Porters push medicines from our pharmacy to the wards on trolleys, many times a shift. We want an indoor delivery robot with a cabinet that makes these trips by itself.

1. About 20 a year, each robot with one cabinet.
2. It carries 60 kg of medicines in at least 14 separate compartments behind one key lock. Staff open any compartment without emptying another.
3. The robot can leave the cabinet on a ward and drive off. Staff then move the cabinet by hand.
4. Robot and cabinet together measure at most 1,000 mm long, 850 mm wide and 1,600 mm high, and turn round within a circle of 1,300 mm, because they use the patient lifts.
5. Together they weigh at most 150 kg empty.
6. They travel at 1 m/s or more on the level, climb ramps of 5%, and cross lift-door gaps of 30 mm and sills of 10 mm.
7. One charge lasts 7 hours of work.
8. Patients and visitors share the corridors. The robot must stop before it touches anyone, stop at once if it does touch, and never drive down a stair. An emergency stop is within reach from the front and from both sides.
9. If it fails in a corridor, one person can push it aside and free the cabinet without the main battery.
10. It works indoors, on floors that are mopped, and is wiped down daily with mild disinfectant.
11. The maker is a small machine-building shop. At this volume it can't pay for moulds or press tools, and two fitters do all assembly and service with hand tools.
12. This is a middle-priced product. Cost matters, but not ahead of safety.

The designer's answer:

**What the corridors ask**

I allow 120 kg for robot and empty cabinet, so 180 kg loaded. A 5% ramp then pulls back with 88 N (180 × 9.81 × 0.05), and rolling at 2% takes another 35 N. The other hard cases are the lift gap, the sill, a sudden stop with a full cabinet, and a cabinet left on the ward with every drawer open.

**Under the cabinet, not in front of it**

A robot that tows the cabinet is the simplest layout. With a base of 540 mm and a cabinet of 650 mm it comes to 1,190 mm, which breaks the 1,000 mm limit. So the base drives in under the cabinet, and only its low nose and a slim column with screen and sensors stand ahead of it.

The base could lift the cabinet clear of the floor. The whole load would then stand on base castors only 230 to 280 mm apart. I leave the cabinet on its own four castors, 510 mm apart at the rear and 646 mm at the front, where cranked legs clear the base. It is then also a hand cart, with no wiring in it but that of its touch edges.

**Borrowing weight for the tyres**

A cart on its own castors gives the drive wheels no grip. Ballast would need about 30 kg, which uses up the whole 150 kg allowance. Instead a sprung saddle presses up under the cart with 295 N (9.4 N/mm × 31.4 mm), about half the empty cart's weight, and that load goes to the drive wheels.

Each wheel hangs on a swing arm under a 3.65 N/mm spring. With the robot alone the spring gives 102 N (28 mm), and docked 248 N (68 mm). Left at the higher force, the springs would carry nearly all the robot's weight and its castors would barely touch. The preload therefore has to change with docking.

**One screw does three jobs**

A right- and left-hand Tr12x3 screw drives two nuts. The upper one lifts an aluminium crossbar with two tapered 20 mm pins and the saddle. The lower one sinks a steel beam that tightens both wheel springs. One pin enters a 20.5 mm hole in the cart and the other a slot, so their 300 mm spacing needn't be exact.

Crossbar and beam ask 880 N together. At 35% efficiency that is 1.2 Nm (880 × 0.003 / 2π / 0.35), against 1.9 Nm from the gearmotor. The screw locks itself, so the lift needs no brake. The 40 mm stroke takes 4 s.

**Drives**

Ramp and rolling need 4.6 Nm at each 150 mm wheel (123 N × 0.075 / 2). Starting uphill at 0.4 m/s² raises this to 7.3 Nm. The 200 W motors with 20:1 gearboxes give 7.5 Nm steadily and 18 Nm at peak, and reach 1.18 m/s at 150 rpm.

Each wheel shaft runs in two 6204 bearings, 23 mm apart, with the tyre 42 mm outside the outer one. At peak drive the tyre carries 450 N and pushes with 240 N, together 510 N, so that bearing sees 1.44 kN (510 × 65 / 23), far below its static rating of about 6.5 kN.

The arm's pivot lies 120 mm ahead of the axle. Driving forward presses the tyre down, and braking lifts it. With 300 N a tyre and friction of 0.6, braking gives 262 N in all (2 × 0.6 × 300 / 1.375). That stops the loaded pair in about 0.5 m. It tips the full cart with about 70 Nm (175 × 0.40), against 225 Nm that hold it (1,177 × 0.245 - 295 × 0.215). On a wet floor I take the friction as 0.3, to be tested, which leaves 152 N (2 × 0.3 × 300 / 1.188).

**Touching people**

Laser scanners do the stopping at speed. Close to obstacles their fields may be muted, and then a rubber bumper on two 16 mm rods takes over. At 0.2 m/s it uses 3 mm to trip, 20 mm in 100 ms of response and about 14 mm of braking, within its 40 mm travel. That is on a dry floor. The skirt stands only 27 mm behind the bumper's face, so the fields are muted only on level floors and up to 0.12 m/s, which even in the wet takes 24 mm (3 + 12 + 9). Floor sensors look about 730 mm ahead of the base's castors.

**Shapes without moulds**

The chassis is laser-cut steel, welded: a 6.35 mm plate, a 7.94 mm bulkhead and 4.76 mm walls. The column stands on two aluminium tubes, 60.3 × 28.6 × 3 mm, each held by four M8 screws. Someone leaning on its head with 300 N stresses them to about 40 N/mm² at the top foot screw. The robot alone tips at about 50 N there (60 × 9.81 × 0.10 / 1.17), over castors swung inward, because the sprung drive wheels give way. So it needs outrigger feet that fold in to pass between the cart's front castors, their reach and any ballast to be worked out.

Curved covers, skirt, face pod and the housings of the upper side stop buttons are nylon, printed in pieces that fit the printer and then painted. The column's tall front, the roof and the drawers are vacuum-formed ABS, which needs only plain forming tools. Flat covers are aluminium sheet. Arms, blocks and pins are milled or turned from bar.

**The cabinet**

A hinged door would swing more than half a metre into the corridor. A roller shutter runs up the side and under the roof instead. Its 19 PVC slats are sawn from extruded profile, and every second one carries end discs that keep a bowed curtain in its tracks. One cam lock hooks under a fixed keeper.

Behind it are sixteen drawers, eight rows of two, each for 3.75 kg. They open by 330 mm. With all of them loaded and out, about 72 kg with the drawers themselves, the weight moves sideways by 198 mm (72 × 330 / 120). Even with the castors swung inward, the line between their contacts runs about 250 mm out at the cabinet's middle, so the cart stands on a level floor, but docked, the saddle can tip it: 74 Nm (295 × 0.25) against 61 Nm (120 × 9.81 × 0.052). An interlock must let only one drawer out of each stack; its mechanism is still to be worked out.

**Power and cables**

A 25.6 V, 42 Ah lithium iron phosphate pack holds 1,075 Wh. The fuse holders and the isolator sit on the left wall, the safety module on the right, and one bundle of cables climbs the column. The scanners, bumper switches and stop buttons act through a safety controller that cuts the drives in two independent ways. A key switch with its own small pack opens the wheel brakes for 45 minutes (0.6 Ah / 0.8 A). Turned the other way, it lowers the pins.

**Assembly and service**

The chassis comes first, then the drives from below, electronics, battery, covers, column and bumper. The lift is built under the deck, and the deck goes on last. Its six M6 × 80 bolts are threaded to the head, so they let the wheel springs go slack before they leave their threads. With four cover screws and these bolts out, the deck lifts off and is unplugged. Once its strap is undone and its plugs are out, the battery lifts straight up.

**Check against the brief**

- Volume: open. The formed pieces need only plain forming tools, but the shutter's two extruded profiles, for slats and bottom rail, must be found in stock, or the shutter redrawn round ones that are; dies of their own wouldn't pay.
- Compartments: met, 16 drawers behind one lock, where 14 are asked. Payload: to be tested with 60 kg.
- Leaving the cabinet: uncoupling is met on a level floor, as the sunk pins clear the cart by 13 mm and the saddle by 10 mm; leaving it safely isn't yet. The robot can't work the castors' foot brakes, so staff must set and release them. Left unbraked, it can roll when leaned on: it needs a spring-closed brake that docking opens, with a hand lever, its linkage to be worked out.
- Size: met. It is 867 mm long over the handles (1,000 allowed) and 1,410 mm high (1,600). It is 700 mm wide, or up to 782 mm as the front castors swivel (850). The turning circle is about 1,120 mm (1,300).
- Mass: 120 kg estimated, to be weighed. The parts still to be added, ballast included, have 30 kg left.
- Speed: to be tested. The drives reach 1.18 m/s, and the controller holds the 1 m/s asked because floors may be wet, which hangs on the wet stop below. Ramp: met on calculation, 4.6 Nm in a steady climb against 7.5 Nm.
- Lift gap: to be tested. It needs an estimated 300 N. Driving forward gives 480 N, but reversing only 262 N, so gaps are crossed forward. On a wet floor driving forward gives only 222 N (2 × 0.3 × 300 / 0.8125), so there they need a run, to be tested too. Stopped with a wheel in a wet gap, the robot would be stuck, so it needs tyres with a wet friction above 0.38 (2 × 0.38 × 300 / 0.7625 = 299 N).
- Sill: missed from rest. A 75 mm castor needs 0.93 of its load to climb 10 mm, so sills are taken on the run, which is to be tested. Stopped against one, the robot must back off and take a new run, to be tested with each pair of wheels at the sill; larger front castors would swing into the pushed-in bumper, so if the run fails, both must be laid out anew.
- Running time: missed once the pack has aged. A new pack, fully used, gives 7.2 h at 150 W, itself to be tested, which leaves no reserve for ageing: at 80% it is 5.7 h (1,075 × 0.8 / 150). The pack must grow to 54 Ah: 7.4 h at 80% (54 × 25.6 × 0.8 / 150). Its bay is full, so the base must grow at the back by a row of 32 mm cells. Its fenders would then come within 116 mm of the stems of the cart's rear castors, whose pedals sweep 116 mm too, so how fenders or castors make room is to be worked out.
- Stopping for people and stairs: to be tested. Only the front bumper senses a touch, so stopping at a touch is missed above it, at the sides and at the back. Pressure-sensitive edges on column, stop housings, skirt, base, cabinet and the cart's front legs must stop the drives too, which puts wiring in the cart and contacts where it docks. These edges, the outrigger feet, the drawers' interlock, the cart's brake, the larger pack, the floor sensors' new tilt and the bumper's stainless bushes aren't in the model that follows yet; all of them hold up its release. On a wet floor, with 100 ms of response, the stop from full speed takes 0.95 m (0.12 + 0.83), more than the 0.73 m that the floor sensors see. The controller therefore holds 1 m/s on the level, which stops in 0.69 m (0.10 + 0.59). Lower friction or added weight would use up the 0.04 m to spare, so the floor sensors must be tilted to look farther. Down a wet 5% ramp only 64 N of braking is left (152 - 88), so there it holds 0.6 m/s, which stops in 0.57 m (0.06 + 0.51).
- Emergency stops: met, from the front at 875 mm and from each side at 750 mm. The side buttons on the base are only 228 mm up and need a stoop, so a second pair sits beside the column, in housings that end 55 mm below the cart's handles. The column's flank is flat for only 20 mm, too narrow for a 29 mm button, so each housing stands outside it on an arm screwed to the upright.
- Moving it when dead: provided for; the push force is to be tested.
- Wiping and mopping: to be tested on the ABS, the acrylic and the paint. The bumper slides on plain steel ball bushes 44 mm above the wet floor; they must become stainless, so that rust can't jam it.
- Hand tools: met. Bearings and bushes would need a press; the fitters draw them in with a threaded spindle and sleeves instead. The tightest fit, a wheel shaft in its two bearings, takes at most 14.2 kN (2 × 0.12 × 67 N/mm² × 880 mm²). An M8 spindle of class 8.8, screwed into the shaft's end, gives that at 23 Nm (0.2 × 14,200 × 0.008).
- Cost: not costed; parts and hours must be priced before release.

design.py (build123d, millimetres) builds the pieces and their assembly, and ends with product, the parts list, where each made piece names the folder of its shop programs. Its other words: bodies: what moves as one, the first standing still; joins: how the copies of a body hold; joints: a tree, each at 0 in the pose drawn; stops: copies that meet at the end of a range; couples: gears, screws, belts and cables; followers: pushed along until they touch; rolls: how it runs on the floor; springs: their two ends; cables: drawn only; order: each copy with the way it comes from, and how far; show: about six seconds of the product at work; along: threaded on before the wire is fixed; carries: the load of its use; yearly: how many are made in a year; spec: the ratings, loads, sizes and flows of such a product; drives: what moves each axis; tools: tool points with their payload. Part 1 of 6:

FILE: design.py
"""Hospital delivery robot: a two-wheel base with a column, coupled under a medicine cart with a roller shutter."""

import functools
import math

from build123d import *


# The robot drives toward -y, +x is its left, and y = 0 is the cabinet's front wall.
CUT, KEEP = Mode.SUBTRACT, Mode.INTERSECT
UP, DOWN, LEFT, RIGHT, BACK, FRONT = (0, 0, 1), (0, 0, -1), (1, 0, 0), (-1, 0, 0), (0, 1, 0), (0, -1, 0)
STAND = (Align.CENTER, Align.CENTER, Align.MIN)
SIDES = (1, -1)
FAR = 2000


def mirrored(points):
    return [(side * x, *rest) for side in SIDES for x, *rest in points]


def grid(dx, dy, x=0, y=0):
    return [(x + i * dx / 2, y + j * dy / 2) for i in SIDES for j in SIDES]


def ring(d, count, start=0, x=0, y=0):
    turns = [math.radians(start + 360 * k / count) for k in range(count)]
    return [(x + d / 2 * math.cos(a), y + d / 2 * math.sin(a)) for a in turns]


def level(points, z):
    return [(x, y, z) for x, y in points]


# ---------------------------------------------------------------- sizes

T12, T15, T19, T23, T30, T48, T63, T79, T95 = 1.21, 1.52, 1.9, 2.28, 3.04, 4.76, 6.35, 7.94, 9.53  # sheet gauges
SHELL = 3  # wall of the printed covers
SEAM = 0.5  # gap between two covers
TRIM = 0.15  # room at the trimmed edge of a formed piece
EDGE_BREAK = 0.3  # on the cut edges of the large sheets
PITCH = {2.5: 0.45, 3: 0.5, 4: 0.7, 5: 0.8, 6: 1, 8: 1.25, 10: 1.5, 12: 1.75}
CLEAR = {2.5: 2.9, 3: 3.4, 4: 4.5, 5: 5.5, 6: 6.6, 8: 9}
PILOT = 3.3  # for 4.2 tapping screws
SUNK_M8, SUNK_M2_5, LEAD_IN = 17.9, 5.6, 0.6

# Cabinet
CAB_W, CAB_L, CAB_R = 550, 650, 35
CAB_Z, ROOF_Z, CAB_TOP = 380, 1388, 1410
ROOF_R, ROOF_T, DRAFT = 19, 2.7, 3
HEADER_Z, EAVES_Z = 1348, ROOF_Z - TRIM
HANDLE_D, HANDLE_SPAN, HANDLE_OUT, HANDLE_R = 15.875, 136, 59, 24
HANDLE_X, HANDLE_Z = 212, 911
HANDLE_THREAD = 16  # depth of the M6 in each end

# Cart frame
TUBE, TUBE_WALL = 34.925, 1.5
TUBE_Z = CAB_Z - T12 - TUBE
GUSSET_Z, GUSSET_W = TUBE_Z - T30, 90
APRON_X, APRON_H = 140, 13
JOIST_Y = 285  # a third cross tube carries the floor at the divider, ahead of the rear coupling pin
LEG_L, LEG_WALL, FOOT_T, FOOT_TAPER, LEG_BLEND = 50.8, 2, 12.7, 40, 20
REAR_LEG_W, REAR_LEG_X, REAR_LEG_Y = 38.1, 255, 563
FRONT_LEG_W, FRONT_LEG_X, FRONT_LEG_Y = 25.4, 261, 54
CRANK, CRANK_ANGLE, CRANK_R, CRANK_NECK = 62, 32, 76.2, 14
# Twin-wheel castors: wheel, width, one wheel's width, height, trail, stem, neck
FRONT_CASTOR = (75, 54, 17, 87, 26, 10, 20)
REAR_CASTOR = (120, 74, 21, 138, 44, 12, 30)

# Base covers
BASE_Y, BELT_W, BELT_L, BELT_BOW, BELT_R = 165, 486, 540, 860, 40
BELT_Z, BELT_TOP, BELT_PROUD = 112, 166, 13
BODY_X = BELT_W / 2 - BELT_PROUD
COVER_Z, FRONT_TOP = 20, 286
MOUTH_Y = 0  # ahead of here the base is open under its belt, for the scanner's view and the bumper's travel
SIDE_Y0, SIDE_Y1 = 24, 318  # seams of the side covers
END_X = 120  # each end is three covers that fit the printer
DOOR_Z = 125
LAMP_X, LAMP_Y, LAMP_Z, LAMP_H, LAMP_T = 176, 168, 134, 20, 4
WAIST_X, WAIST_Y = 168, -60  # hollow under the skirt
EYE_X, EYE_Y, EYE_Z, EYE_YAW = 66, -76, 218, 20  # back of each low depth camera
NICHE_X, NICHE_Y, NICHE_Z = 212, 324, (172, 252)  # hollow round each side stop button
SIDE_STOP_Y, SIDE_STOP_Z = 348, 228
HATCH_Y, HATCH_Z = (190, 308), (193, 235)
RAIL_X, RAIL_Y1, RAIL_Z, RAIL_W, DECK_TOP = 238, 401, 264, 16, 315
LIGHT_Z, LIGHT_H, LIGHT_T, LED_W, LED_T = 279, 12, 4, 8, 2
FENDER_Z, FENDER_H, FENDER_X, FENDER_Y = 20, 45, 130, 334

# Skirt
SKIRT_Y, SKIRT_BOW, SKIRT_Z, SKIRT_TOP = -123, 990, 268, 322
SKIRT_SLOPE, SKIRT_RIDGE = 7, -16  # the top falls forward from the ridge
WING_X, WING_TIP, WING_LOW, WING_BACK = 279, (327, -38, 270), (310, 229), 262
WING_CREASE = 228
SKIRT_ROOM = 1.5  # round the top of a corner cover, which stands on the chassis plate while the skirt hangs from the walls
FRONT_LIGHT_X = 266

# Bumper
BUMPER_W, BUMPER_Y, BUMPER_BOW, BUMPER_BACK, BUMPER_GAP = 668, -150, 1080, -55, 22
# The travel takes a loaded stop from 0.2 m/s on a dry floor: 3 to trip, 20 in 100 ms of response, 15 of braking. As floors may be wet, the scanners' fields are muted only up to 0.12 m/s
BUMPER_Z, BUMPER_H, BUMPER_EDGE, BUMPER_TRAVEL = 20, 42, 6, 40

# Column
COLUMN_W, COLUMN_TOP, COLUMN_BACK, COLUMN_SPLIT = 326, 1199, -24, -40
COLUMN_FRONT, COLUMN_LEAN, COLUMN_CROWN, COLUMN_EDGE = -115, 2.3, 700, 24
COLUMN_T, COLUMN_Z = 3, 304
HEAD_R, HEAD_CROWN, HEAD_TAPER = 64, 900, 11
CHIN_Z, CHEEK_Z, PINHOLE_Z, PINHOLE_D = 950, 1022, 970, 4
CHEEK_RELIEF_Z, CHEEK_RELIEF_D = 993, 50  # blunts the pod's inner edge where the chin seam runs out through its flanks
SCREEN_W, SCREEN_H, SCREEN_Y, SCREEN_Z = 190, 134, -67, 1075
NOOK_Z, NOOK_Y, NOOK_X = (346, 408, 440), -91, (72, 56)  # V-shaped niche: foot, fold, brow
NOOK_CAMERA_Z, NOOK_WINDOW, LENS_Z, LENS_D = 375, (84, 20), 423, 12
SPEAKER_X, SPEAKER_Z, GRILLE_D, GRILLE_PITCH, GRILLE = 85, 487, 2.5, 5, (9, 4)
FRONT_STOP_Z, FRONT_STOP_HOLE = 875, 44

# Cabinet inside
POST, POST_H, POST_SCREWS, HEAD_ROOM = 22.225, 1000, (420, 720, 1020, 1290), 12
PANEL_T, PANEL_X, PANEL_R, GROOVE, DIVIDER_T = 12, 269, 24, 6, 18
PANEL_Y = T15 + POST + PANEL_T  # face of the front rail panel in which the shutter runs
RACK_X, RACK_Y, RACK_TOP = (-232, 238), PANEL_Y + GROOVE, 1325  # its raised field with the drawers' grooves
PANEL_TOP, WINDOW_X, WINDOW_H, WINDOW_R = CAB_TOP - ROOF_T, 185, 64, 16
LINER_T, LINER_LAP, STRETCHER_D, STRETCHERS = 1, 8, 15.875, mirrored([(150, 1345)])
ROWS, ROW_Z, ROW_PITCH, RUNNER, FINE_GROOVE = 8, 465, 100, 6.35, 3.175
SILL_X, RUNNER_W, MAGNET = 214, 8, (60, 10, 2)  # each groove's floor steps up at the sill
DRAWER_X, DRAWER_H, DRAWER_T, DRAWER_RIM, DRAWER_DRAFT, DRAWER_TRAVEL = (RACK_X[0] + 0.1, 234), 80, 2.85, 12, 4, 330
DRAWER_SHEET = 4
RIM_SLOT = DRAWER_SHEET + 0.3  # takes a rim that has not thinned at all in forming
LIFT_OUT_X = RACK_X[0] + DRAWER_TRAVEL + 15  # from here on the groove is higher, so that an open drawer can be tipped over the sill
BAY = CAB_L / 2 - DIVIDER_T / 2 - RACK_Y
END_PLAY = 1.6  # of slats, drawers and shelf between the panels of a welded frame
DRAWER_W = BAY + 2 * GROOVE - END_PLAY
SHELF_Z, SHELF_T, DIVIDER_SCREW_X, STOP_SCREWS = 1245, 3, 150, (420, 820, 1120)
SIDE_FLANGE, HEADER_FLANGE, GUARD_H, GUARD_T = 22, 10, 9, 1.5
TAPE_X, TAPE_W, TAPE_T = -261, 12, 0.8  # foam tape lets the ABS rail panels grow along the aluminium side wall

# Shutter
SLATS, SLAT_PITCH, SLAT_Z, SHUTTER_TRAVEL = 19, 50, 402, 850  # two ribs to a slat
BOTTOM_RAIL_W, THRESHOLD = 8.1, 6.35
LIP, LIP_V = [(0, 0), (12, 0), (12, 4), (0, 10)], 16  # on the lowest slat, with 31 of room for the fingers under it
BEAD, SOCKET, KNUCKLE, SLAT_T = 2.5, 2.75, 3.9, 1.2  # radii of the hook between two slats
SLAT_L, FITTING_L = CAB_L - 2 * (PANEL_Y - GROOVE) - END_PLAY, CAB_L - 2 * PANEL_Y - 8
TRACK_X, TRACK_BACK, TRACK_TOP, TRACK_R, TRACK_W, TRACK_END = 259, -245, 1397, 100, 8.6, 990
TRACK_DEPTH, TRACK_LIP, UNDERCUT_W = 9, 5, 14.3  # a T-slot; one end lock meets its lips before the other meets the floor
TRACK_EASE = 0.2  # the rear track steers the slats; the front one is wider by this
END_LOCK_D, END_LOCK_T, END_LOCK_HUB = 12.7, 2, (4.6, 0.7)
PORT_D, PORTS = 13.5, [(TRACK_X, SLAT_Z + k * SLAT_PITCH) for k in range(0, SLATS, 2)]  # the end locks are screwed on through the panels
BAR_SLAT, BAR_V, CROSSBAR, LOCK_SLAT, LOCK_V = 7, 10.5, (4, 6), 10, 16.5
LOCK_D, LOCK_FLATS, LOCK_L, LOCK_RAIL_H, CAM_R, CAM_T, CAM_PLAY = 10, 8.6, 18, 17, 34, 2, 1.5
CATCH, PLUNGER_L, PLUNGER_OUT = (12.7, 12.7, 60), 22, 2  # two blocks on the bottom rail stop under the shelf
LOCK_Z = SLAT_Z + LOCK_SLAT * SLAT_PITCH + LOCK_V
KEEPER_D, KEEPER_NECK, KEEPER_DROP, KEEPER_PLAY = 20, 8, 20, 4  # the play takes 0.3 either way on each slat's pitch
SETTLE = (LOCK_SLAT + 1) * (SOCKET - BEAD)  # the shut curtain stands on its bottom rail, and every joint under the lock closes
KEEPER_Z = LOCK_Z - SETTLE - KEEPER_DROP
CHANNEL_W, CHANNEL_H, CHANNEL_Y, SOCKET_D, UNDOCK = 80, 19, (26, 630), 20.5, 500

# Chassis
PLATE_Z = 100
PLATE_TOP, DECK_Z = PLATE_Z + T63, DECK_TOP - T48
PILLAR = 25
WALL_X, WALL_END, WALL_FLANGE = BODY_X - T19 - PILLAR, 316, 28
BULKHEAD_Y, BULKHEAD_TOP = COLUMN_BACK - T15, 298
INSIDE_X, INSIDE_Y = WALL_X - T48, BULKHEAD_Y + T79
DECK_SCREWS, BEARER_SCREWS = (mirrored([(185, y) for y in rows]) for rows in ((90, 213, 306), (4,)))
PILLAR_Y, PILLAR_Z = (88, 292), (115, 138, 250)
BASE_CASTORS, CASTOR_HOLES, CASTOR_D, CASTOR_TRAIL, CASTOR_SWEEP = mirrored([(140, -5), (115, 340)]), (51.5, 61.5), 75, 30, 140
COVER_SCREWS = mirrored([(85, -72), (188, -56), (215, 10), (214, 335), (165, 390), (45, 410.5)])
COVER_TOP_SCREWS, TOP_LUG_W, TOP_LUG_H = mirrored([(80, 409), (156, 398)]), 10, 12  # the lugs lie beside the battery's way out
TAB_LAP, TAB_H, TAB_LEAD = 12, 15, 3  # a tab over each side stop button laps the chassis wall
RAIL_SCREWS = [(213, (SIDE_Y0 + RAIL_Y1) / 2 + y) for y in (-150, 0, 150)]
SKIRT_SCREWS = [(70, 6), (160, 6)]
STRIP_X, STRIP_Y, STRIP_H, STRIP_SCREWS = (42, 66), (40, 400), 19, [(54, y) for y in (65, 190, 315)]
TRUNK_Z, TRUNK_D, FLOOR_DUCT, DUCT_Z, DUCT_D, WALL_DUCTS = 262, 50, (-52, 134), 195, 22, [(15, 185), (235, 279)]  # cable ways

# Drives
AXLE_Y, WHEEL_D, WHEEL_W, TRACK, RIM_D, HUB_L = 200, 150, 40, 350, 124, 28
AXLE_Z, WHEEL_X, ARCH_R = WHEEL_D / 2, (TRACK - WHEEL_W) / 2, WHEEL_D / 2 + 4  # a wheel comes off sideways through its arch
ARM_X, ARM_W, ARM_L, ARM_BOSS, ARM_BEAM, SWING = 100, 48, 120, 72, 28, 4.8
ARM_MID, PIVOT_Y = ARM_X + ARM_W / 2, AXLE_Y - ARM_L
SHAFT_D, BEARING_D, BEARING_W, SPACER_L, SPIGOT = 20, 47, 14, 9, 3  # bearing 6204
SEAT_DEPTH = SPIGOT + 2 * BEARING_W + SPACER_L
COLLAR_D, SEAL_D, SEAL_W, STUB_D, SEAL_LEAD = 28, 40, 7, 18, (25.3, 3.5)  # DIN 3760
KEY_W, KEY_L, KEY_SINK, KEY_RISE = 6, 22, 3.5, 2.8  # DIN 6885 A
GEARBOX_L, GEARBOX_W, GEARBOX_TOP, GEARBOX_SCREWS, RATIO = 58, 70, 60, ring(80, 4, 45), 20
MOTOR_W, MOTOR_L, MOTOR_PILOT, MOTOR_SCREWS, BRAKE_L, ENCODER_L = 60, 80, 50, ring(70, 4, 45), 29, 18
SHAFT_ENDS = (-GEARBOX_L, WHEEL_X + HUB_L - 1 - ARM_X)
KEYS = [(STUB_D, -20), (SHAFT_D, WHEEL_X - ARM_X + 13.5)]
PIVOT_D, CHEEK, FORK_GAP, FORK_L, FORK_ROOF, FORK_TOE = 12, 12, ARM_W + 2.2, 36, 9, 13
FORK_W, FORK_HOLES = FORK_GAP + 2 * CHEEK, grid(FORK_GAP + CHEEK, 24)
BUMP_Y, BUMP_D, BUMP_HOLE, BUMP_T, SLEEVE_L = 128, 30, 18, 6, 28.6
# 3.65 N/mm: 100 N a spring with the robot alone, 250 N once the coupling has taken 295 N of the cart's weight
# The tyres then carry 600 N and brake with 260 N at a friction of 0.6: 0.51 m from full speed, loaded
SPRING_D, SPRING_WIRE, SPRING_COILS, SPRING_L, SPRING_FREE, SEAT_T = 38, 3.4, 9, 60, 128, 3
SPRING_BORE, SPRING_GRIP = SPRING_D - 2 * SPRING_WIRE, 0.5
SPRING_Z = AXLE_Z + ARM_BOSS / 2 + SEAT_T
BEAM_Z, BEAM_Y, FINGER_W = 190, (122, 154), 28
WELL_X, WELL_Z, WELL_R, WELL_T, WELL_WELD = (WHEEL_X - 5, INSIDE_X - 0.3), AXLE_Z + 10, WHEEL_D / 2 + 7, 2.5, 4  # round a wheel at the top of its travel
WELL_FEET = [(184, end * 88) for end in SIDES]

# Coupling
PIN_D, PIN_L, PIN_SPAN, PIN_TRAVEL = 20, 58, 300, 40
PIN_Y = [AXLE_Y + end * PIN_SPAN / 2 for end in (-1, 1)]
BAR_W, BAR_T, BAR_L = 57.15, 15.875, 330
BAR_Z = DECK_Z - 1 - BAR_T
ROD_D, ROD_Y, LIFT_Z, LIFT_D, LIFT_PILOT, LIFT_W = 12, [AXLE_Y - 35, AXLE_Y + 35], 147, 42, 25, 50
STEADY_D, STEADY_Y, BEAM_BUSH_D = 20, 140, 18
THRUST_BORE, THRUST_D, THRUST_W, THRUST_LIP = 8, 24, 8, 19  # bearing 628
SADDLE_Y, SADDLE_Z, SADDLE_D, SADDLE_T, SADDLE_POCKET, SADDLE_RANGE = 295, TUBE_Z - T30, 48, 4, 9, (-8, 30)
SADDLE_HEAD_D, SADDLE_HEAD_H, SADDLE_NEST = 56, 14, (38, 50)  # trodden on with the pins down, the head lands on the deck before the stem reaches the battery
# 9.4 N/mm, 295 N under the cart: half its empty weight. The hardest stop tips the empty cart with 48 Nm against 82, and without its drawers with 42 against 55
SADDLE_WIRE, SADDLE_COILS, SADDLE_FREE = 4, 3.25, 68
SADDLE_SEAT = BAR_Z + BAR_T - SADDLE_POCKET
SADDLE_SPRING_L = SADDLE_Z - SADDLE_T - SADDLE_SEAT
GUIDE_D, GUIDE_FLANGE, GUIDE_H, GUIDE_SCREWS = 32, 50, 13, ring(41, 3, 90)
LEAD, NUT_HOLE, NUT_SCREWS, LIFT_SCREWS = 3, 22.5, ring(31, 4, 45), ring(35, 4, 45)
PROXIMITY, PROXIMITY_SCREWS, SENSE_AT, SENSE_GAP = (28, 12, 8), [(-9, 0), (0, 0)], 8, 2.5  # the sensors are sure up to 3.2
FLAG_X, FLAG_Y, FLAG_Z, FLAG_SCREWS = (-BAR_W / 2 - 10, -15), (140, 160), BAR_Z - T63, [(-21, 145), (-21, 155)]
LIMIT_X, LIMIT_Y, LIMIT_FEET = FLAG_X[0] - SENSE_GAP - PROXIMITY[2], 137, [(-76, -7), (-76, 7)]
LIMIT_LEAD, LIMIT_SET = 1.5, 2  # each sensor is on only this near its stop, and can be set so far either way
LIMIT_Z = (BAR_Z - LIMIT_LEAD, FLAG_Z - PIN_TRAVEL + LIMIT_LEAD)
CART_SWITCH_Y, HOME_LEAD_Z = 112, 334
CART_LEAD, CART_LEAD_D = (-35, CART_SWITCH_Y - 14), 12

# Bumper slide
SLIDE_X, SLIDE_Z, SLIDE_D, SLIDE_Y, SLIDE_W = 48, 44, 16, (0, 100), 136
SLIDE_MID, SLIDE_POCKET, SLIDE_POCKET_H = sum(SLIDE_Y) / 2, (88, 80, 12), 34
BALL_BUSH, BUSH_FLANGE, BUSH_SCREWS = (28, 37), (37, 6), ring(38, 4, 45)  # LMK16
SKID_H, SKIDS = 8, mirrored([(305, -72)])  # they meet the floor before a trodden carrier yields
YOKE_Y, YOKE_T, YOKE_H, YOKE_W, YOKE_SCREW_X, TONGUE_W = -90, 19.05, 31.75, 124, 30, 50
SLIDE_SCREWS, SLIDE_THREAD, TRIP_THREAD = grid(112, 76, 0, SLIDE_MID), 12, 9
TRIP_X, TRIP_Y, TRIP_Z = 14, SLIDE_Y[1] + PROXIMITY[2] + SENSE_GAP, SLIDE_Z + SENSE_AT
FLANGE_Y = (SLIDE_Y[0] - BUSH_FLANGE[1], SLIDE_Y[1] + BUSH_FLANGE[1])
SLIDE_STOP, TRIP_BAR_H = (29, SLIDE_D + 0.3, TRIP_Y - FLANGE_Y[1]), 24
RETURN_D, RETURN_WIRE, RETURN_COILS, RETURN_FREE = 22, 1.4, 7, 88  # 18 N a spring at rest, 43 N pushed in
RETURN_Y = (YOKE_Y + YOKE_T, FLANGE_Y[0] - SLIDE_STOP[2])
RETURN_L = RETURN_Y[1] - RETURN_Y[0]

# Electrics
BATTERY_W, BATTERY_Y, BATTERY_H, PAD_T, STRAP_W, STRAP_X = 294, (256, 402), 135, 10, 40, 172  # four banks of 14 cells 32 x 70
BATTERY_PLAY, PAD_X = 1, 118
BATTERY_MID, BATTERY_Z = sum(BATTERY_Y) / 2, PLATE_TOP + T19
STRAP_TOP, STRAP_SCREWS = BATTERY_H + 0.7 * PAD_T + T19, grid(324, 22, 0, BATTERY_MID)
TRAY_X, TRAY_Y, MOUNT_H, MOUNTS = 172, (-15, 109), 15, grid(200, 110, 0, 47)
TRAY_TOP = PLATE_TOP + MOUNT_H + T48
BOARD_T, BOARD_LIFT, BOARD_EDGE = 1.6, 10, 5
POWER_BOARD, POWER_AT, IO_BOARD, IO_AT = (130, 90), (103, 47), (120, 80), (-95, 235)
POWER_PLUGS = {"BATTERY": (-48, 28), "SAFETY": (36, 35), "SCANNERS": (36, 23), "IO": (36, 11), "COMPUTER": (36, -11), "COLUMN": (36, -33)}
IO_PLUGS = {"24V IN": (-46, -29), "COUPLING MOTOR": (-25, -26), "CAN": (39, 0), "PINS_UP": (-46, 31), "PINS_DOWN": (-33, 31), "CART_OVER": (-20, 31), "CART_HOME": (-7, 31),
            "DRIVE IN": (-30, 4), "FRONT STRIP": (14, 31), "LEFT STRIP": (26, 31), "RIGHT STRIP": (38, 31),
            "LEFT FRONT LAMP": (-4, -31), "LEFT REAR LAMP": (8, -31), "RIGHT FRONT LAMP": (26, -31), "RIGHT REAR LAMP": (38, -31)}
SCANNER_Y, SCANNER_Z, SCANNER_SCREWS, HANGER_SCREWS = (-61, 391), 140, [(20, 0), (-20, 0)], mirrored([(15, 158)])
ISOLATOR_Y, RESET_Y, RELEASE_Y, CONTACT_X, CONTACT_Z, CONTACT_L = 279, 240, 207, 40, 139, 24
CONTACT_PAD, CONTACT_WELL, CONTACT_WASHER, CONTACT_NUT, LUG_T = 5, 6, 2, 6.8, 1  # the studs' faces lie 2 down in their wells, 5 behind the fenders
CONTACT_Y = BASE_Y + BELT_L / 2 - CONTACT_WELL
CAMERA, CAMERA_SCREWS, CAMERA_PLUG_X, PLUG_WINDOW = (80, 18, 20), [(22.5, 0), (-22.5, 0)], 32, (9, 15)  # USB-C
EAR = 3  # thickness of the lugs of the boxed units
# Boxed units: length, width, height, screw, between screws, sockets in a row, rows, fins
COMPUTER, SAFETY, DRIVER = (116, 100, 50, 4, 128, 7, 2, 12), (90, 45, 100, 4, 102, 7, 2, 0), (96, 70, 30, 4, 108, 8, 1, 10)
CONTACTOR, FUSE, INERTIAL, DROP = (44, 40, 52, 4, 56, 3, 1, 0), (54, 26, 22, 4, 66, 0, 0, 0), (24, 24, 12, 3, 32, 1, 1, 0), (18, 14, 16, 3, 26, 0, 0, 0)
CART_SWITCH, RADIO, AMPLIFIER = (44, 30, 14, 4, 56, 0, 0, 0), (70, 50, 20, 3, 80, 2, 1, 0), (50, 40, 16, 3, 60, 3, 1, 0)
MODULE, CHOPPER, STANDBY, PRECHARGE = (70, 45, 24, 4, 82, 4, 2, 0), (60, 40, 26, 4, 72, 2, 1, 6), (70, 56, 32, 4, 82, 3, 1, 0), (44, 22, 22, 4, 56, 4, 1, 0)
RESISTOR, DIODE = (50, 22, 16, 4, 62, 2, 1, 6), (44, 26, 18, 4, 56, 2, 1, 6)
COMPUTER_AT, SAFETY_AT, INERTIAL_AT, MODULE_AT, CHOPPER_AT, STANDBY_AT = (-101, 47), (0, 47), (0, 238), (150, 195), (255, 200), (52, 250)
DRIVER_AT, FUSE_AT, CONTROL_FUSE_AT, CONTACTOR_AT, PRECHARGE_AT = (150, 264), (142, 208), (142, 176), (148, 250), (148, 285)
CHARGE_FUSE_AT, RELEASE_FUSE_AT, RESISTOR_AT, DIODE_AT = (235, 174), (42, 216), (45, 275), (189, 355)
FUSE_DUCTS = [(72, FUSE_AT[1]), (72, CONTROL_FUSE_AT[1]), (294, CHARGE_FUSE_AT[1])]
# The drop sensors see the floor 730 ahead of the base's castors and 540 behind the cart's; it reverses at 0.3 m/s. The rear pair lies beside the battery's way out
FRONT_DROP, REAR_DROP, DROP_DIP = (140, -48, 250, 15), (178, 390, 278, 6), 20  # x, y, z and yaw
FLANK_Y, FLANK_Z = 362, 192

# Column inside
UPRIGHT_W, UPRIGHT_T, UPRIGHT_WALL, UPRIGHT_X, UPRIGHT_Z = 60.325, 28.575, 3, 80, (110, 1168)
UPRIGHT_Y, ACCESS_D = BULKHEAD_Y - UPRIGHT_T, 15
FOOT_SCREWS, BACK_SCREWS, POD_BACK_SCREWS, BUFFER_Z = (125, 168, 211, 254), (420, 700, 990), (1045, 1140), 361
HEAD_BUFFER_Z, HEAD_BUFFER_H = 1110, 10  # they meet the cabinet when the base pitches back under the cart, on a sill or in a hard start
CARRIER_Z, CARRIER_SCREWS, CUP_Y, SPEAKER_SCREWS = (350, 514), (362, 440), -90, grid(33, 33)
RADIO_SCREWS, STOP_BRACKET_SCREWS, SCREEN_PLATE_SCREWS = (600, 740), (858, 892), (988, 1158)
LOOM_Y, TIE_Z, TIE_X, TIE_Y = -38, 505, 16, -46  # the column's cables, and the saddle that they are tied to
RADIO_Z, RADIO_DUCT_Z, AMPLIFIER_Z, STOP_PANEL_Y, VESA = 705, 662, 625, -81, grid(75, 75)  # VESA 75
BLOCK_X, BLOCK_Z, POD_SCREWS = 138, (345, 630, 915), mirrored([(124, 1045), (122, 1140)])
HIGH_STOP_X, HIGH_STOP_Y, HIGH_STOP_Z, HIGH_STOP_SCREWS = 204, -42, 750, (730, 770)  # side stop buttons for anyone standing, below the cart's handles
STOP_HOUSING_Y, STOP_HOUSING_H, STOP_HOUSING_T = -64, 60, 6


# ---------------------------------------------------------------- features


def at(point, way=UP, x=None):
    """A place whose z points along way."""
    return Plane(origin=point, x_dir=x or (BACK if abs(way[0]) > 0.99 else LEFT), z_dir=way).location


def block(xs, ys, zs, mode=Mode.ADD):
    with Locations(tuple(sum(span) / 2 for span in (xs, ys, zs))):
        Box(*(abs(span[1] - span[0]) for span in (xs, ys, zs)), mode=mode)


def patch(xs, ys, radius=0, mode=Mode.ADD):
    size = abs(xs[1] - xs[0]), abs(ys[1] - ys[0])
    with Locations((sum(xs) / 2, sum(ys) / 2)):
        RectangleRounded(*size, radius, mode=mode) if radius else Rectangle(*size, mode=mode)


def holes(points, d):
    with Locations(*points):
        Circle(d / 2, mode=CUT)


def boss(points, way, d, length, mode=Mode.ADD):
    with Locations(*[at(point, way) for point in points]):
        Cylinder(d / 2, length, align=STAND, mode=mode)


def bore(points, way, d, depth):
    boss(points, way, d, depth, CUT)


def drilled(points, way, d, depth):
    """A blind hole that ends in the drill's point."""
    bore(points, way, d, depth)
    with Locations(*[at(point, way) * Pos(0, 0, depth) for point in points]):
        Cone(d / 2, 0, 0.3 * d, align=STAND, mode=CUT)


def tapped(points, way, d, depth):
    """A blind thread, drilled three pitches deeper."""
    drilled(points, way, round(d - PITCH[d] + 0.01, 1), depth + 3 * PITCH[d])
    bore(points, way, d, depth)


def sunk(points, way, d, hole):
    with Locations(*[at(point, way) for point in points]):
        Cone(d / 2, hole / 2, (d - hole) / 2, align=STAND, mode=CUT)


def outline(points, plane=Plane.XY):
    with BuildSketch(plane) as sketch:
        Polygon(*points, align=None)
    return sketch.sketch


def turned(*points, mode=Mode.ADD):
    """Revolves the profile of (diameter, z) points about z."""
    revolve(outline([(d / 2, z) for d, z in points], Plane.XZ), Axis.Z, mode=mode)


def bent_section(points, t, radius, plane):
    """Sheet of thickness t along a centre line with square corners, bent to an inside radius."""
    path = [Vector(point) for point in points]
    normals = [(b - a).normalized().cross(Vector(DOWN)) for a, b in zip(path, path[1:])]
    shifts = [n * t / 2 for n in (normals[0], *(a + b for a, b in zip(normals, normals[1:])), normals[-1])]
    with BuildSketch(plane) as section:
        Polygon(*[p + s for p, s in zip(path, shifts)], *[p - s for p, s in zip(path, shifts)][::-1], align=None)
        for corner, shift, before, after in zip(path[1:], shifts[1:], normals, normals[1:]):
            inward = shift * before.cross(after).Z
            fillet(section.vertices().sort_by_distance(corner + inward)[0], radius)
            fillet(section.vertices().sort_by_distance(corner - inward)[0], radius + t)
    return section.sketch


def rolled_section(width, radius, t):
    """A flat sheet on y = 0 whose two edges roll through a quarter turn toward +y."""
    with BuildSketch() as section:
        patch((-width / 2, width / 2), (0, 4 * radius), radius)
        patch((-width / 2 + t, width / 2 - t), (t, 4 * radius), radius - t, CUT)
        patch((-width, width), (-1, radius), mode=KEEP)
    return section.sketch


def box_section(w, h, wall):
    with BuildSketch() as section:
        RectangleRounded(w, h, wall + 1)
        RectangleRounded(w - 2 * wall, h - 2 * wall, 1, mode=CUT)
    return section.sketch


def hexagon(across, z0, z1, mode=Mode.ADD):
    with BuildSketch(Plane.XY.offset(z0)) as flats:
        RegularPolygon(across / 2, 6, major_radius=False)
    extrude(flats.sketch, z1 - z0, mode=mode)


def sag(radius, x):
    return radius - math.sqrt(radius**2 - x**2)


def other_hand(piece):
    with BuildPart() as twin:
        add(piece.mirror(Plane.YZ))
    return twin.part


# ---------------------------------------------------------------- outer forms


@functools.cache
def base_plan(inset):
    """The base from above, inset from its belt: straight sides, bowed ends."""
    with BuildSketch() as plan:
        with Locations((0, BASE_Y)):
            Rectangle(BELT_W - 2 * inset, FAR)
        for end in SIDES:
            with Locations((0, BASE_Y + end * (BELT_BOW - BELT_L / 2))):
                Circle(BELT_BOW - inset, mode=KEEP)
        fillet(plan.vertices(), BELT_R - inset)
    return plan.sketch


def base_layer(inset, z0, z1, mode=Mode.ADD):
    return extrude(Pos(0, 0, z0) * base_plan(inset), z1 - z0, dir=UP, mode=mode)


def eye_place(side):
    """The seat of a low depth camera; z is its line of sight."""
    return Pos(side * EYE_X, EYE_Y, EYE_Z) * Rot(0, 0, side * EYE_YAW) * at((0, 0, 0), FRONT)


def drop_place(side, spot, end):
    """The seat of a drop sensor, which looks along -z; end is -1 at the front and 1 at the rear."""
    x, y, z, yaw = spot
    return Pos(side * x, y, z) * Rot(0, 0, 90 - 90 * end - end * side * yaw) * Rot(90 - DROP_DIP, 0, 0)


DROPS = [drop_place(side, spot, end) for spot, end in ((FRONT_DROP, -1), (REAR_DROP, 1)) for side in SIDES]


def plug_window(place, x):
    with BuildSketch(Plane(place * Pos(x, 0, 1))) as window:
        RectangleRounded(*PLUG_WINDOW, 2.5)
    extrude(window.sketch, -2 * SHELL, mode=CUT)


@functools.cache
def base_body(wall=0):
    """The black base as one solid, or with wall the room inside it."""
    slope = math.tan(math.radians(EYE_YAW))
    with BuildPart() as body:
        base_layer(wall, BELT_Z + wall, BELT_TOP - wall)
        chamfer(body.edges().group_by(Axis.Z)[-1], 4 - wall / 2)
        block((-FAR, FAR), (2 * BASE_Y - NICHE_Y - wall, NICHE_Y + wall), (0, FAR), CUT)
        base_layer(BELT_PROUD + wall, COVER_Z - wall, DECK_TOP - T48 + wall)
        # hollow under the skirt, with a prow for the two cameras
        waist = [(WAIST_X - 14 + wall / 2, WAIST_Y + wall), (WAIST_X + 26 + wall / 2, WAIST_Y - 50 + wall)]
        extrude(outline([*waist, *[(-x, y) for x, y in waist[::-1]]], Plane.XY.offset(BELT_TOP - wall)), FAR, dir=UP, mode=CUT)
        prow = [(x, EYE_Y + slope * (x - EYE_X) + wall) for x in (24, END_X - 2)]
        extrude(outline([*prow, *[(-x, y) for x, y in prow[::-1]]], Plane.XY.offset(EYE_Z)), 26 - wall, dir=UP, both=True)
        for side in SIDES:
            block((side * (NICHE_X - wall), side * FAR), (NICHE_Y - wall, FAR), (NICHE_Z[0] - wall, NICHE_Z[1] + wall), CUT)
    return body.part


def skirt_front(x, inset=0):
    return SKIRT_Y + inset + sag(SKIRT_BOW - inset, x)


def wing_plane():
    """The sloping top of the left wing."""
    root, crease, tip = Vector(WING_X, skirt_front(WING_X), SKIRT_TOP - 8), Vector(WING_CREASE, 0, SKIRT_TOP), Vector(WING_TIP)
    return Plane(origin=root, x_dir=tip - root, z_dir=(tip - root).cross(crease - root))


@functools.cache
def skirt_body(wall=0):
    """The left half of the white skirt with its drooping wing, open below."""
    tip_x, tip_y, tip_z = WING_TIP
    low_x, low_z = WING_LOW
    with BuildPart() as body:
        with BuildSketch() as plan:
            with BuildLine():
                root = (WING_X - wall / 3, skirt_front(WING_X - wall / 3, wall))
                ThreePointArc((-wall, skirt_front(wall, wall)), (100, skirt_front(100, wall)), root)
                Polyline(root, (tip_x - 1.5 * wall, tip_y), (WING_BACK - wall / 2, SIDE_Y0 - SEAM - wall), (-wall, SIDE_Y0 - SEAM - wall), (-wall, skirt_front(wall, wall)))
            make_face()
            fillet(plan.vertices().sort_by_distance((*root, 0))[0], 30 - wall)
        extrude(amount=SKIRT_TOP - wall, dir=UP)
        split(bisect_by=wing_plane().offset(-wall), keep=Keep.BOTTOM)
        split(bisect_by=Plane((0, SKIRT_RIDGE, SKIRT_TOP - wall), z_dir=(0, -math.tan(math.radians(SKIRT_SLOPE)), 1)), keep=Keep.BOTTOM)
        split(bisect_by=Plane((tip_x, 0, tip_z), z_dir=(tip_z - low_z, 0, low_x - tip_x)).offset(-wall), keep=Keep.BOTTOM)
        hem = [(-10, SKIRT_Z), (WING_X - 6, SKIRT_Z), WING_LOW, (FAR, low_z), (FAR, -10), (-10, -10)]
        extrude(outline([(x, z - wall) for x, z in hem], Plane.XZ), FAR, both=True, mode=CUT)
    return body.part


def column_front(z, x=0):
    return COLUMN_FRONT + (z - SKIRT_TOP) * math.tan(math.radians(COLUMN_LEAN)) + sag(COLUMN_CROWN, x)


def column_outline(y, inset):
    """The column and head from the front, on the plane at y."""
    half, top = COLUMN_W / 2 - inset, COLUMN_TOP - inset
    shoulder = (half - HEAD_TAPER, top - sag(HEAD_CROWN, half - HEAD_TAPER))
    with BuildSketch(Plane.XZ.offset(-y)) as face:
        with BuildLine():
            Polyline((-half, CHEEK_Z), (-half, SKIRT_TOP - 60), (half, SKIRT_TOP - 60), (half, CHEEK_Z))
            for side in SIDES:
                TangentArc((side * half, CHEEK_Z), (side * shoulder[0], shoulder[1]), tangent=(0, 1))
            ThreePointArc(shoulder, (0, top), (-shoulder[0], shoulder[1]))
        make_face()
        fillet(face.vertices().group_by(Axis.Y)[-1], HEAD_R - inset)
    return face.sketch


@functools.cache
def column_body(wall=0):
    """The crowned, leaning front of column and face pod as one solid."""
    with BuildPart() as body:
        extrude(column_outline(COLUMN_SPLIT + 20, wall - 20 * math.tan(math.radians(DRAFT))), 110, dir=FRONT, taper=DRAFT)
        with Locations(Pos(0, COLUMN_FRONT, SKIRT_TOP) * Rot(-COLUMN_LEAN, 0, 0) * Pos(0, COLUMN_CROWN, 0)):
            Cylinder(COLUMN_CROWN - wall, 2 * FAR, mode=KEEP)
        crown = body.faces().filter_by(GeomType.CYLINDER).sort_by(SortBy.AREA)[-1]
        fillet(crown.edges().sort_by(Axis.Z)[1:], COLUMN_EDGE - wall)
    return body.part


@functools.cache
def nook(wall=0):
    """The V-shaped niche for projector and camera, as the solid that is taken away."""
    (foot, fold, brow), (wide, narrow) = NOOK_Z, NOOK_X
    with BuildPart() as hollow:
        with BuildSketch(Plane.YZ) as vee:
            lips = [(NOOK_Y + 1.6 * (column_front(z) - NOOK_Y), fold + 1.6 * (z - fold)) for z in (brow, foot)]
            Polygon((NOOK_Y, fold), *lips, align=None)
            fillet(vee.vertices().sort_by(Axis.X)[-1], 10)
            if wall:
                offset(amount=wall, kind=Kind.INTERSECTION)
        extrude(amount=120, both=True)
        for side in SIDES:
            cheek = Plane((side * wide, column_front(foot), foot), z_dir=(side, 0.6, (wide - narrow) / (brow - foot)))
            split(bisect_by=cheek.offset(wall), keep=Keep.BOTTOM)
        fillet([e for e in hollow.edges() if abs(e.center().X) > 30 and e.center().Y > COLUMN_FRONT - 2], 8 + wall)
    return hollow.part


def chin_line():
    """The smiling seam between column and face pod, as (x, z)."""
    with BuildLine() as line:
        for side in SIDES:
            lip = TangentArc((0, CHIN_Z), (side * 110, CHIN_Z + 16), tangent=(side, 0))
            cheek = TangentArc(lip @ 1, (side * COLUMN_W / 2, CHEEK_Z), tangent=lip % 1)
            Line(cheek @ 1, cheek @ 1 + 20 * (cheek % 1))
    return line.wire()


def below_chin():
    with BuildSketch(Plane.XZ) as face:
        with BuildLine():
            seam = chin_line()
            add(seam)
            Polyline(seam @ 0, ((seam @ 0).X, COLUMN_Z), ((seam @ 1).X, COLUMN_Z), seam @ 1)
        make_face()
    return face.sketch


def column_plan(gap):
    """The column's foot from above."""
    half, lean = COLUMN_W / 2 + gap, math.tan(math.radians(DRAFT))
    flank = [(half - 100 * lean, COLUMN_SPLIT - 100), (half + (COLUMN_BACK - COLUMN_SPLIT) * lean, COLUMN_BACK + gap)]
    with BuildSketch() as plan:
        Polygon(*flank, *[(-x, y) for x, y in flank[::-1]], align=None)
        with Locations((0, column_front(COLUMN_Z) + COLUMN_CROWN)):
            Circle(COLUMN_CROWN + gap, mode=KEEP)
        fillet(plan.vertices().group_by(Axis.Y)[0], COLUMN_EDGE + gap)
        fillet(plan.vertices().group_by(Axis.Y)[-1], 15 + gap)
    return plan.sketch


def light_arc(depth, thickness, height):
    """A round-ended band along the skirt's front, depth under its face."""
    outer, sweep_angle = SKIRT_BOW - depth, math.degrees(math.asin((FRONT_LIGHT_X - LIGHT_H / 2) / SKIRT_BOW))
    with BuildPart() as band:
        with BuildSketch(Plane.YZ.rotated((0, 0, -sweep_angle))):
            patch((-outer - 2, -outer + thickness + 2), (-height / 2, height / 2))
        revolve(axis=Axis.Z, revolution_arc=2 * sweep_angle)
        with Locations(*[Rot(0, 0, side * sweep_angle) * at((0, -outer - 2, 0), BACK) for side in SIDES]):
            Cylinder(height / 2, thickness + 4, align=STAND)
        Cylinder(outer, 2 * height, mode=KEEP)
        Cylinder(outer - thickness, 2 * height, mode=CUT)
    return band.part


def lamp_band(inset, thickness, height, margin=0):
    """A band round the belt's front left corner, about z = 0."""
    with BuildPart() as band:
        base_layer(inset, -height / 2, height / 2)
        base_layer(inset + thickness, -height, height, CUT)
        block((LAMP_X - margin, FAR), (-FAR, BASE_Y - LAMP_Y + margin), (-FAR, FAR), KEEP)
    return band.part


@functools.cache
def roof_body(wall=0):
    with BuildPart() as body:
        with BuildSketch(Plane.XY.offset(-10)):
            RectangleRounded(CAB_W + 1 - 2 * wall, CAB_L + 1 - 2 * wall, CAB_R + 0.5 - wall)
        extrude(amount=CAB_TOP - ROOF_Z + 10 - wall, taper=DRAFT)
        fillet(body.edges().group_by(Axis.Z)[-1], ROOF_R - wall)
    return body.part


def bumper_plan(inset=0):
    with BuildSketch() as plan:
        patch((-BUMPER_W / 2 + inset, BUMPER_W / 2 - inset), (BUMPER_Y - 10, BUMPER_BACK - inset))
        with Locations((0, BUMPER_Y + BUMPER_BOW)):
            Circle(BUMPER_BOW - inset, mode=KEEP)
        fillet(plan.vertices().group_by(Axis.Y)[0], 22 - inset)
        fillet(plan.vertices().group_by(Axis.Y)[-1], 10 - inset)
        add(Pos(0, -BUMPER_GAP) * base_plan(BELT_PROUD - 2 - inset), mode=CUT)
        holes([(x, y - BUMPER_TRAVEL) for x, y in BASE_CASTORS], CASTOR_SWEEP + 2 * inset)  # pushed in, it clears the castors' swivel
        fillet([v for v in plan.vertices() if YOKE_W / 2 < abs(v.X) < INSIDE_X], 22 - inset)
    return plan.sketch


def front_leg_path():
    """The corners of a front leg's centre line, from the frame down."""
    first = CRANK_NECK + CRANK_R * math.tan(math.radians(CRANK_ANGLE / 2))
    return [(0, 0, 0), (0, 0, -first), (CRANK, 0, -first - CRANK / math.tan(math.radians(CRANK_ANGLE))), (CRANK, 0, FRONT_CASTOR[3] + FOOT_T - GUSSET_Z)]


# ---------------------------------------------------------------- cart


def tube(w, h, wall, length):
    with BuildPart() as stock:
        extrude(box_section(w, h, wall), length)
    return stock.part


def make_side_tube():
    return tube(TUBE, TUBE, TUBE_WALL, CAB_L - 2 * TUBE)


def make_cross_tube():
    return tube(TUBE, TUBE, TUBE_WALL, CAB_W - 2 * TUBE)


def make_rear_leg():
    return tube(REAR_LEG_W, LEG_L, LEG_WALL, GUSSET_Z - REAR_CASTOR[3] - FOOT_T)


def make_front_leg():
    with BuildPart() as leg:
        with BuildLine() as path:
            FilletPolyline(*front_leg_path(), radius=CRANK_R)
        sweep(box_section(FRONT_LEG_W, LEG_L, LEG_WALL), path.wire())
    return leg.part


def make_frame_corner():
    with BuildPart() as corner:
        with BuildSketch():
            Circle(TUBE)
            Circle(TUBE - T19, mode=CUT)
            patch((0, TUBE), (0, TUBE), mode=KEEP)
        extrude(amount=TUBE)
    return corner.part


def make_gusset():
    with BuildPart() as gusset:
        with BuildSketch() as plan:
            Polygon((0, 0), (GUSSET_W, 0), (GUSSET_W, TUBE), (44, 85), (44, 120), (0, 120), align=None)
            fillet(plan.vertices().sort_by_distance((0, 0, 0))[1:], 3)
            fillet(plan.vertices().sort_by_distance((0, 0, 0))[0], CAB_R)
        extrude(amount=T30 / 2, both=True)
    return gusset.part


def make_leg_web():
    """Blends the back of a front leg into the frame."""
    with BuildPart() as web:
        with BuildSketch():
            patch((0, LEG_BLEND + 2), (-LEG_BLEND - 2, 0))
            holes([(LEG_BLEND + 2, -LEG_BLEND - 2)], 2 * LEG_BLEND)
        extrude(amount=T30 / 2, both=True)
    return web.part


def make_frame_apron():
    """Deepens the frame's front beside the column; it steps down under the gusset."""
    step, end = CAB_W / 2 - GUSSET_W - SEAM, CAB_W / 2 - CAB_R
    with BuildPart() as apron:
        extrude(outline([(APRON_X, 0), (APRON_X + APRON_H, -APRON_H), (end, -APRON_H), (end, -T30), (step, -T30), (step, 0)]), T30 / 2, both=True)
    return apron.part


FOOT_HALF = (LEG_L - FOOT_T * math.tan(math.radians(FOOT_TAPER))) / 2  # half a foot's length, midway up


def foot(width, thread):
    """Closes a leg, and narrows toward the castor's neck."""
    sole = 2 * FOOT_HALF - LEG_L / 2
    with BuildPart() as plate:
        extrude(outline([(-sole, 0), (sole, 0), (LEG_L / 2, FOOT_T), (-LEG_L / 2, FOOT_T)], Plane.YZ), width / 2, both=True)
        bore([(0, 0, 0)], UP, thread, FOOT_T)  # castor stem
    return plate.part


def make_front_foot():
    return foot(FRONT_LEG_W, FRONT_CASTOR[5])


def make_rear_foot():
    return foot(REAR_LEG_W, REAR_CASTOR[5])


def make_cart_floor():
    with BuildPart() as floor:
        with BuildSketch():
            RectangleRounded(CAB_W, CAB_L, CAB_R)
            holes(mirrored([(DIVIDER_SCREW_X, 0)]), CLEAR[4])
        extrude(amount=T12)
    return floor.part


def make_threshold():
    """The shut bottom rail stands behind it and can't be bowed out of its tracks."""
    with BuildPart() as bar:
        Box(THRESHOLD, THRESHOLD, FITTING_L)
    return bar.part


def make_socket_channel():
    """Runs between the docking strips; a hole and a slot take the coupling pins."""
    half = (CHANNEL_W - T30) / 2
    with BuildPart() as channel:
        path = [(-half, -CHANNEL_H), (-half, -T30 / 2), (half, -T30 / 2), (half, -CHANNEL_H)]
        extrude(bent_section(path, T30, 3.2, Plane.XZ.offset(-CHANNEL_Y[0])), CHANNEL_Y[1] - CHANNEL_Y[0], dir=BACK)
        with BuildSketch():
            with Locations((0, PIN_Y[0])):
                Circle(SOCKET_D / 2)
            with Locations((0, PIN_Y[1])):
                SlotOverall(SOCKET_D + 10, SOCKET_D, rotation=90)
        extrude(amount=-T30, mode=CUT)
    return channel.part


HANDLE_HOLES = [HANDLE_Z + end * HANDLE_SPAN / 2 for end in SIDES]


def make_post():
    with BuildPart() as post:
        extrude(box_section(POST, POST, TUBE_WALL), POST_H)
        bore([(0, POST / 2, z - CAB_Z) for z in POST_SCREWS], FRONT, PILOT, 4)
        for d, depth in ((CLEAR[6], POST), (HEAD_ROOM, 4)):  # a handle's screws clamp the outer wall only
            bore([(0, POST / 2, z - CAB_Z) for z in HANDLE_HOLES], FRONT, d, depth)
    return post.part


def make_end_wall():  # its rounded corners end in a seam
    with BuildPart() as wall:
        extrude(rolled_section(CAB_W, CAB_R, T15), EAVES_Z - CAB_Z)
        bore(mirrored([(HANDLE_X, 0, z - CAB_Z) for z in HANDLE_HOLES]), BACK, CLEAR[6], T15)
    return wall.part


def side_sheet(height, flange, bond=0):
    """A wall between the two rail panels, outside on x = 0, with a flange bonded to each."""
    half = CAB_L / 2 - PANEL_Y - bond - T15 / 2
    with BuildPart() as wall:
        extrude(bent_section([(flange, -half), (T15 / 2, -half), (T15 / 2, half), (flange, half)], T15, 1.6, Plane.XY), height, dir=UP)
    return wall.part


def make_side_wall():
    return side_sheet(EAVES_Z - CAB_Z, SIDE_FLANGE, TAPE_T)


def make_wall_tape():
    with BuildPart() as tape:
        Box(TAPE_W, TAPE_T, EAVES_Z - CAB_Z, align=STAND)
    return tape.part


def make_header():
    return side_sheet(EAVES_Z - HEADER_Z, HEADER_FLANGE)


def make_edge_guard():
    with BuildPart() as strip:
        Box(FITTING_L, 3 * GUARD_H, GUARD_T, align=STAND)
    return strip.part


def make_roof():
    with BuildPart() as roof:
        add(roof_body())
        add(roof_body(ROOF_T), mode=CUT)
        split(bisect_by=Plane.XY)
    return roof.part

def make_handle():
    ends = [(0, 0, end * HANDLE_SPAN / 2) for end in SIDES]
    with BuildPart() as handle:
        with BuildLine():
            FilletPolyline(ends[0], (0, -HANDLE_OUT, HANDLE_SPAN / 2), (0, -HANDLE_OUT, -HANDLE_SPAN / 2), ends[1], radius=HANDLE_R)
        with BuildSketch(Plane(ends[0], z_dir=FRONT)):
            Circle(HANDLE_D / 2)
        sweep()
        tapped(ends, FRONT, 6, HANDLE_THREAD)
    return handle.part


RUNNERS = [ROW_Z + row * ROW_PITCH for row in range(ROWS)]
WINDOWS = [(z + RUNNER / 2 + ROW_PITCH / 2, WINDOW_H) for z in RUNNERS[:-1]]
TOP_WINDOW = (1286, 50)


def track_line(shift):
    """The shutter's way as (x, z): up the left side, under the roof and down the right wall."""
    with BuildLine() as line:
        FilletPolyline((TRACK_X + shift, CAB_Z - 10), (TRACK_X + shift, TRACK_TOP + shift), (TRACK_BACK - shift, TRACK_TOP + shift), (TRACK_BACK - shift, TRACK_END), radius=TRACK_R + shift)
    return line.wire()


def track_face(width):
    with BuildSketch() as track:
        with BuildLine():
            add([track_line(side * width / 2) for side in SIDES])
            Line((TRACK_X - width / 2, CAB_Z - 10), (TRACK_X + width / 2, CAB_Z - 10))
            CenterArc((TRACK_BACK, TRACK_END), width / 2, 180, 180)
        make_face()
    return track.sketch


def groove_faces():
    """The drawers' grooves as (x, z). A runner stops against the sill, whose foot is relieved so that its face is square."""
    with BuildSketch() as grooves:
        for z in RUNNERS:
            patch((-CAB_W, SILL_X), (z - T30, z + RIM_SLOT))
            with Locations((SILL_X - FINE_GROOVE / 2, z - T30)):
                Circle(FINE_GROOVE / 2)
            patch((LIFT_OUT_X, CAB_W), (z, z + RIM_SLOT + T30), RUNNER / 2)
    return grooves.sketch


def grooved_panel(track_w):
    """Lies flat with its grooved face on z = 0; its y is the cabinet's height."""
    with BuildPart() as panel:
        with BuildSketch() as plan:
            patch((-PANEL_X, PANEL_X), (CAB_Z, PANEL_TOP))
            fillet(plan.vertices().group_by(Axis.Y)[-1], PANEL_R)
        extrude(amount=-PANEL_T)
        block(RACK_X, (CAB_Z, RACK_TOP), (0, GROOVE))
        with BuildSketch():
            for z, high in (*WINDOWS, TOP_WINDOW):
                patch((-WINDOW_X, WINDOW_X), (z - high / 2, z + high / 2), WINDOW_R)
        extrude(amount=PANEL_T, both=True, mode=CUT)
        for heights, d in ((POST_SCREWS, CLEAR[4]), (HANDLE_HOLES, HEAD_ROOM)):
            bore(mirrored([(HANDLE_X, z, GROOVE) for z in heights]), DOWN, d, PANEL_T + GROOVE)
        extrude(track_face(track_w), TRACK_DEPTH, dir=DOWN, mode=CUT)
        extrude(Pos(0, 0, -TRACK_LIP) * track_face(UNDERCUT_W), TRACK_DEPTH - TRACK_LIP, dir=DOWN, mode=CUT)
        extrude(groove_faces(), GROOVE, dir=UP, mode=CUT)
        block((-FAR, FAR), (SHELF_Z, SHELF_Z + FINE_GROOVE), (0, GROOVE), CUT)
        bore(level(STRETCHERS, 0), DOWN, CLEAR[6], PANEL_T)
        bore(level(PORTS, -PANEL_T), UP, PORT_D, PANEL_T - TRACK_DEPTH)
    return panel.part


def make_rear_rail_panel():
    return grooved_panel(TRACK_W)


def make_front_rail_panel():
    return other_hand(grooved_panel(TRACK_W + TRACK_EASE))


def make_liner():
    """Closes a rail panel's windows from behind."""
    with BuildPart() as liner:
        with BuildSketch():
            patch((-WINDOW_X - LINER_LAP, WINDOW_X + LINER_LAP), (WINDOWS[0][0] - WINDOW_H / 2 - LINER_LAP, TOP_WINDOW[0] + TOP_WINDOW[1] / 2 + LINER_LAP), WINDOW_R)
        extrude(amount=LINER_T)
    return liner.part


STRETCHER_L, STRETCHER_THREAD = CAB_L - 2 * PANEL_Y, 16


def make_stretcher():
    """Sets the gauge of the two rail panels at their top, however the welded posts lean."""
    with BuildPart() as rod:
        Cylinder(STRETCHER_D / 2, STRETCHER_L, align=STAND)
        tapped([(0, 0, 0)], UP, 6, STRETCHER_THREAD)
        tapped([(0, 0, STRETCHER_L)], DOWN, 6, STRETCHER_THREAD)
    return rod.part


EDGE_PILOT = 20
DIVIDER_PILOTS = [(mirrored([(DIVIDER_SCREW_X, CAB_Z, 0)]), BACK), (mirrored([(DIVIDER_SCREW_X, SHELF_Z, 0)]), FRONT), ([(RACK_X[0], z, 0) for z in STOP_SCREWS], LEFT),
                  ([(RACK_X[1], KEEPER_Z, 0)], RIGHT)]


def make_divider():
    with BuildPart() as panel:
        with BuildSketch():
            patch(RACK_X, (CAB_Z, SHELF_Z))
            for z, high in WINDOWS:
                patch((-WINDOW_X, WINDOW_X), (z - high / 2, z + high / 2), WINDOW_R, CUT)
        extrude(amount=DIVIDER_T / 2, both=True)
        for side in SIDES:
            extrude(Pos(0, 0, side * DIVIDER_T / 2) * groove_faces(), GROOVE, dir=(0, 0, -side), mode=CUT)
        for points, way in DIVIDER_PILOTS:
            drilled(points, way, PILOT, EDGE_PILOT)
    return panel.part


MAGNET_Z = [z - T30 / 2 for z in RUNNERS]
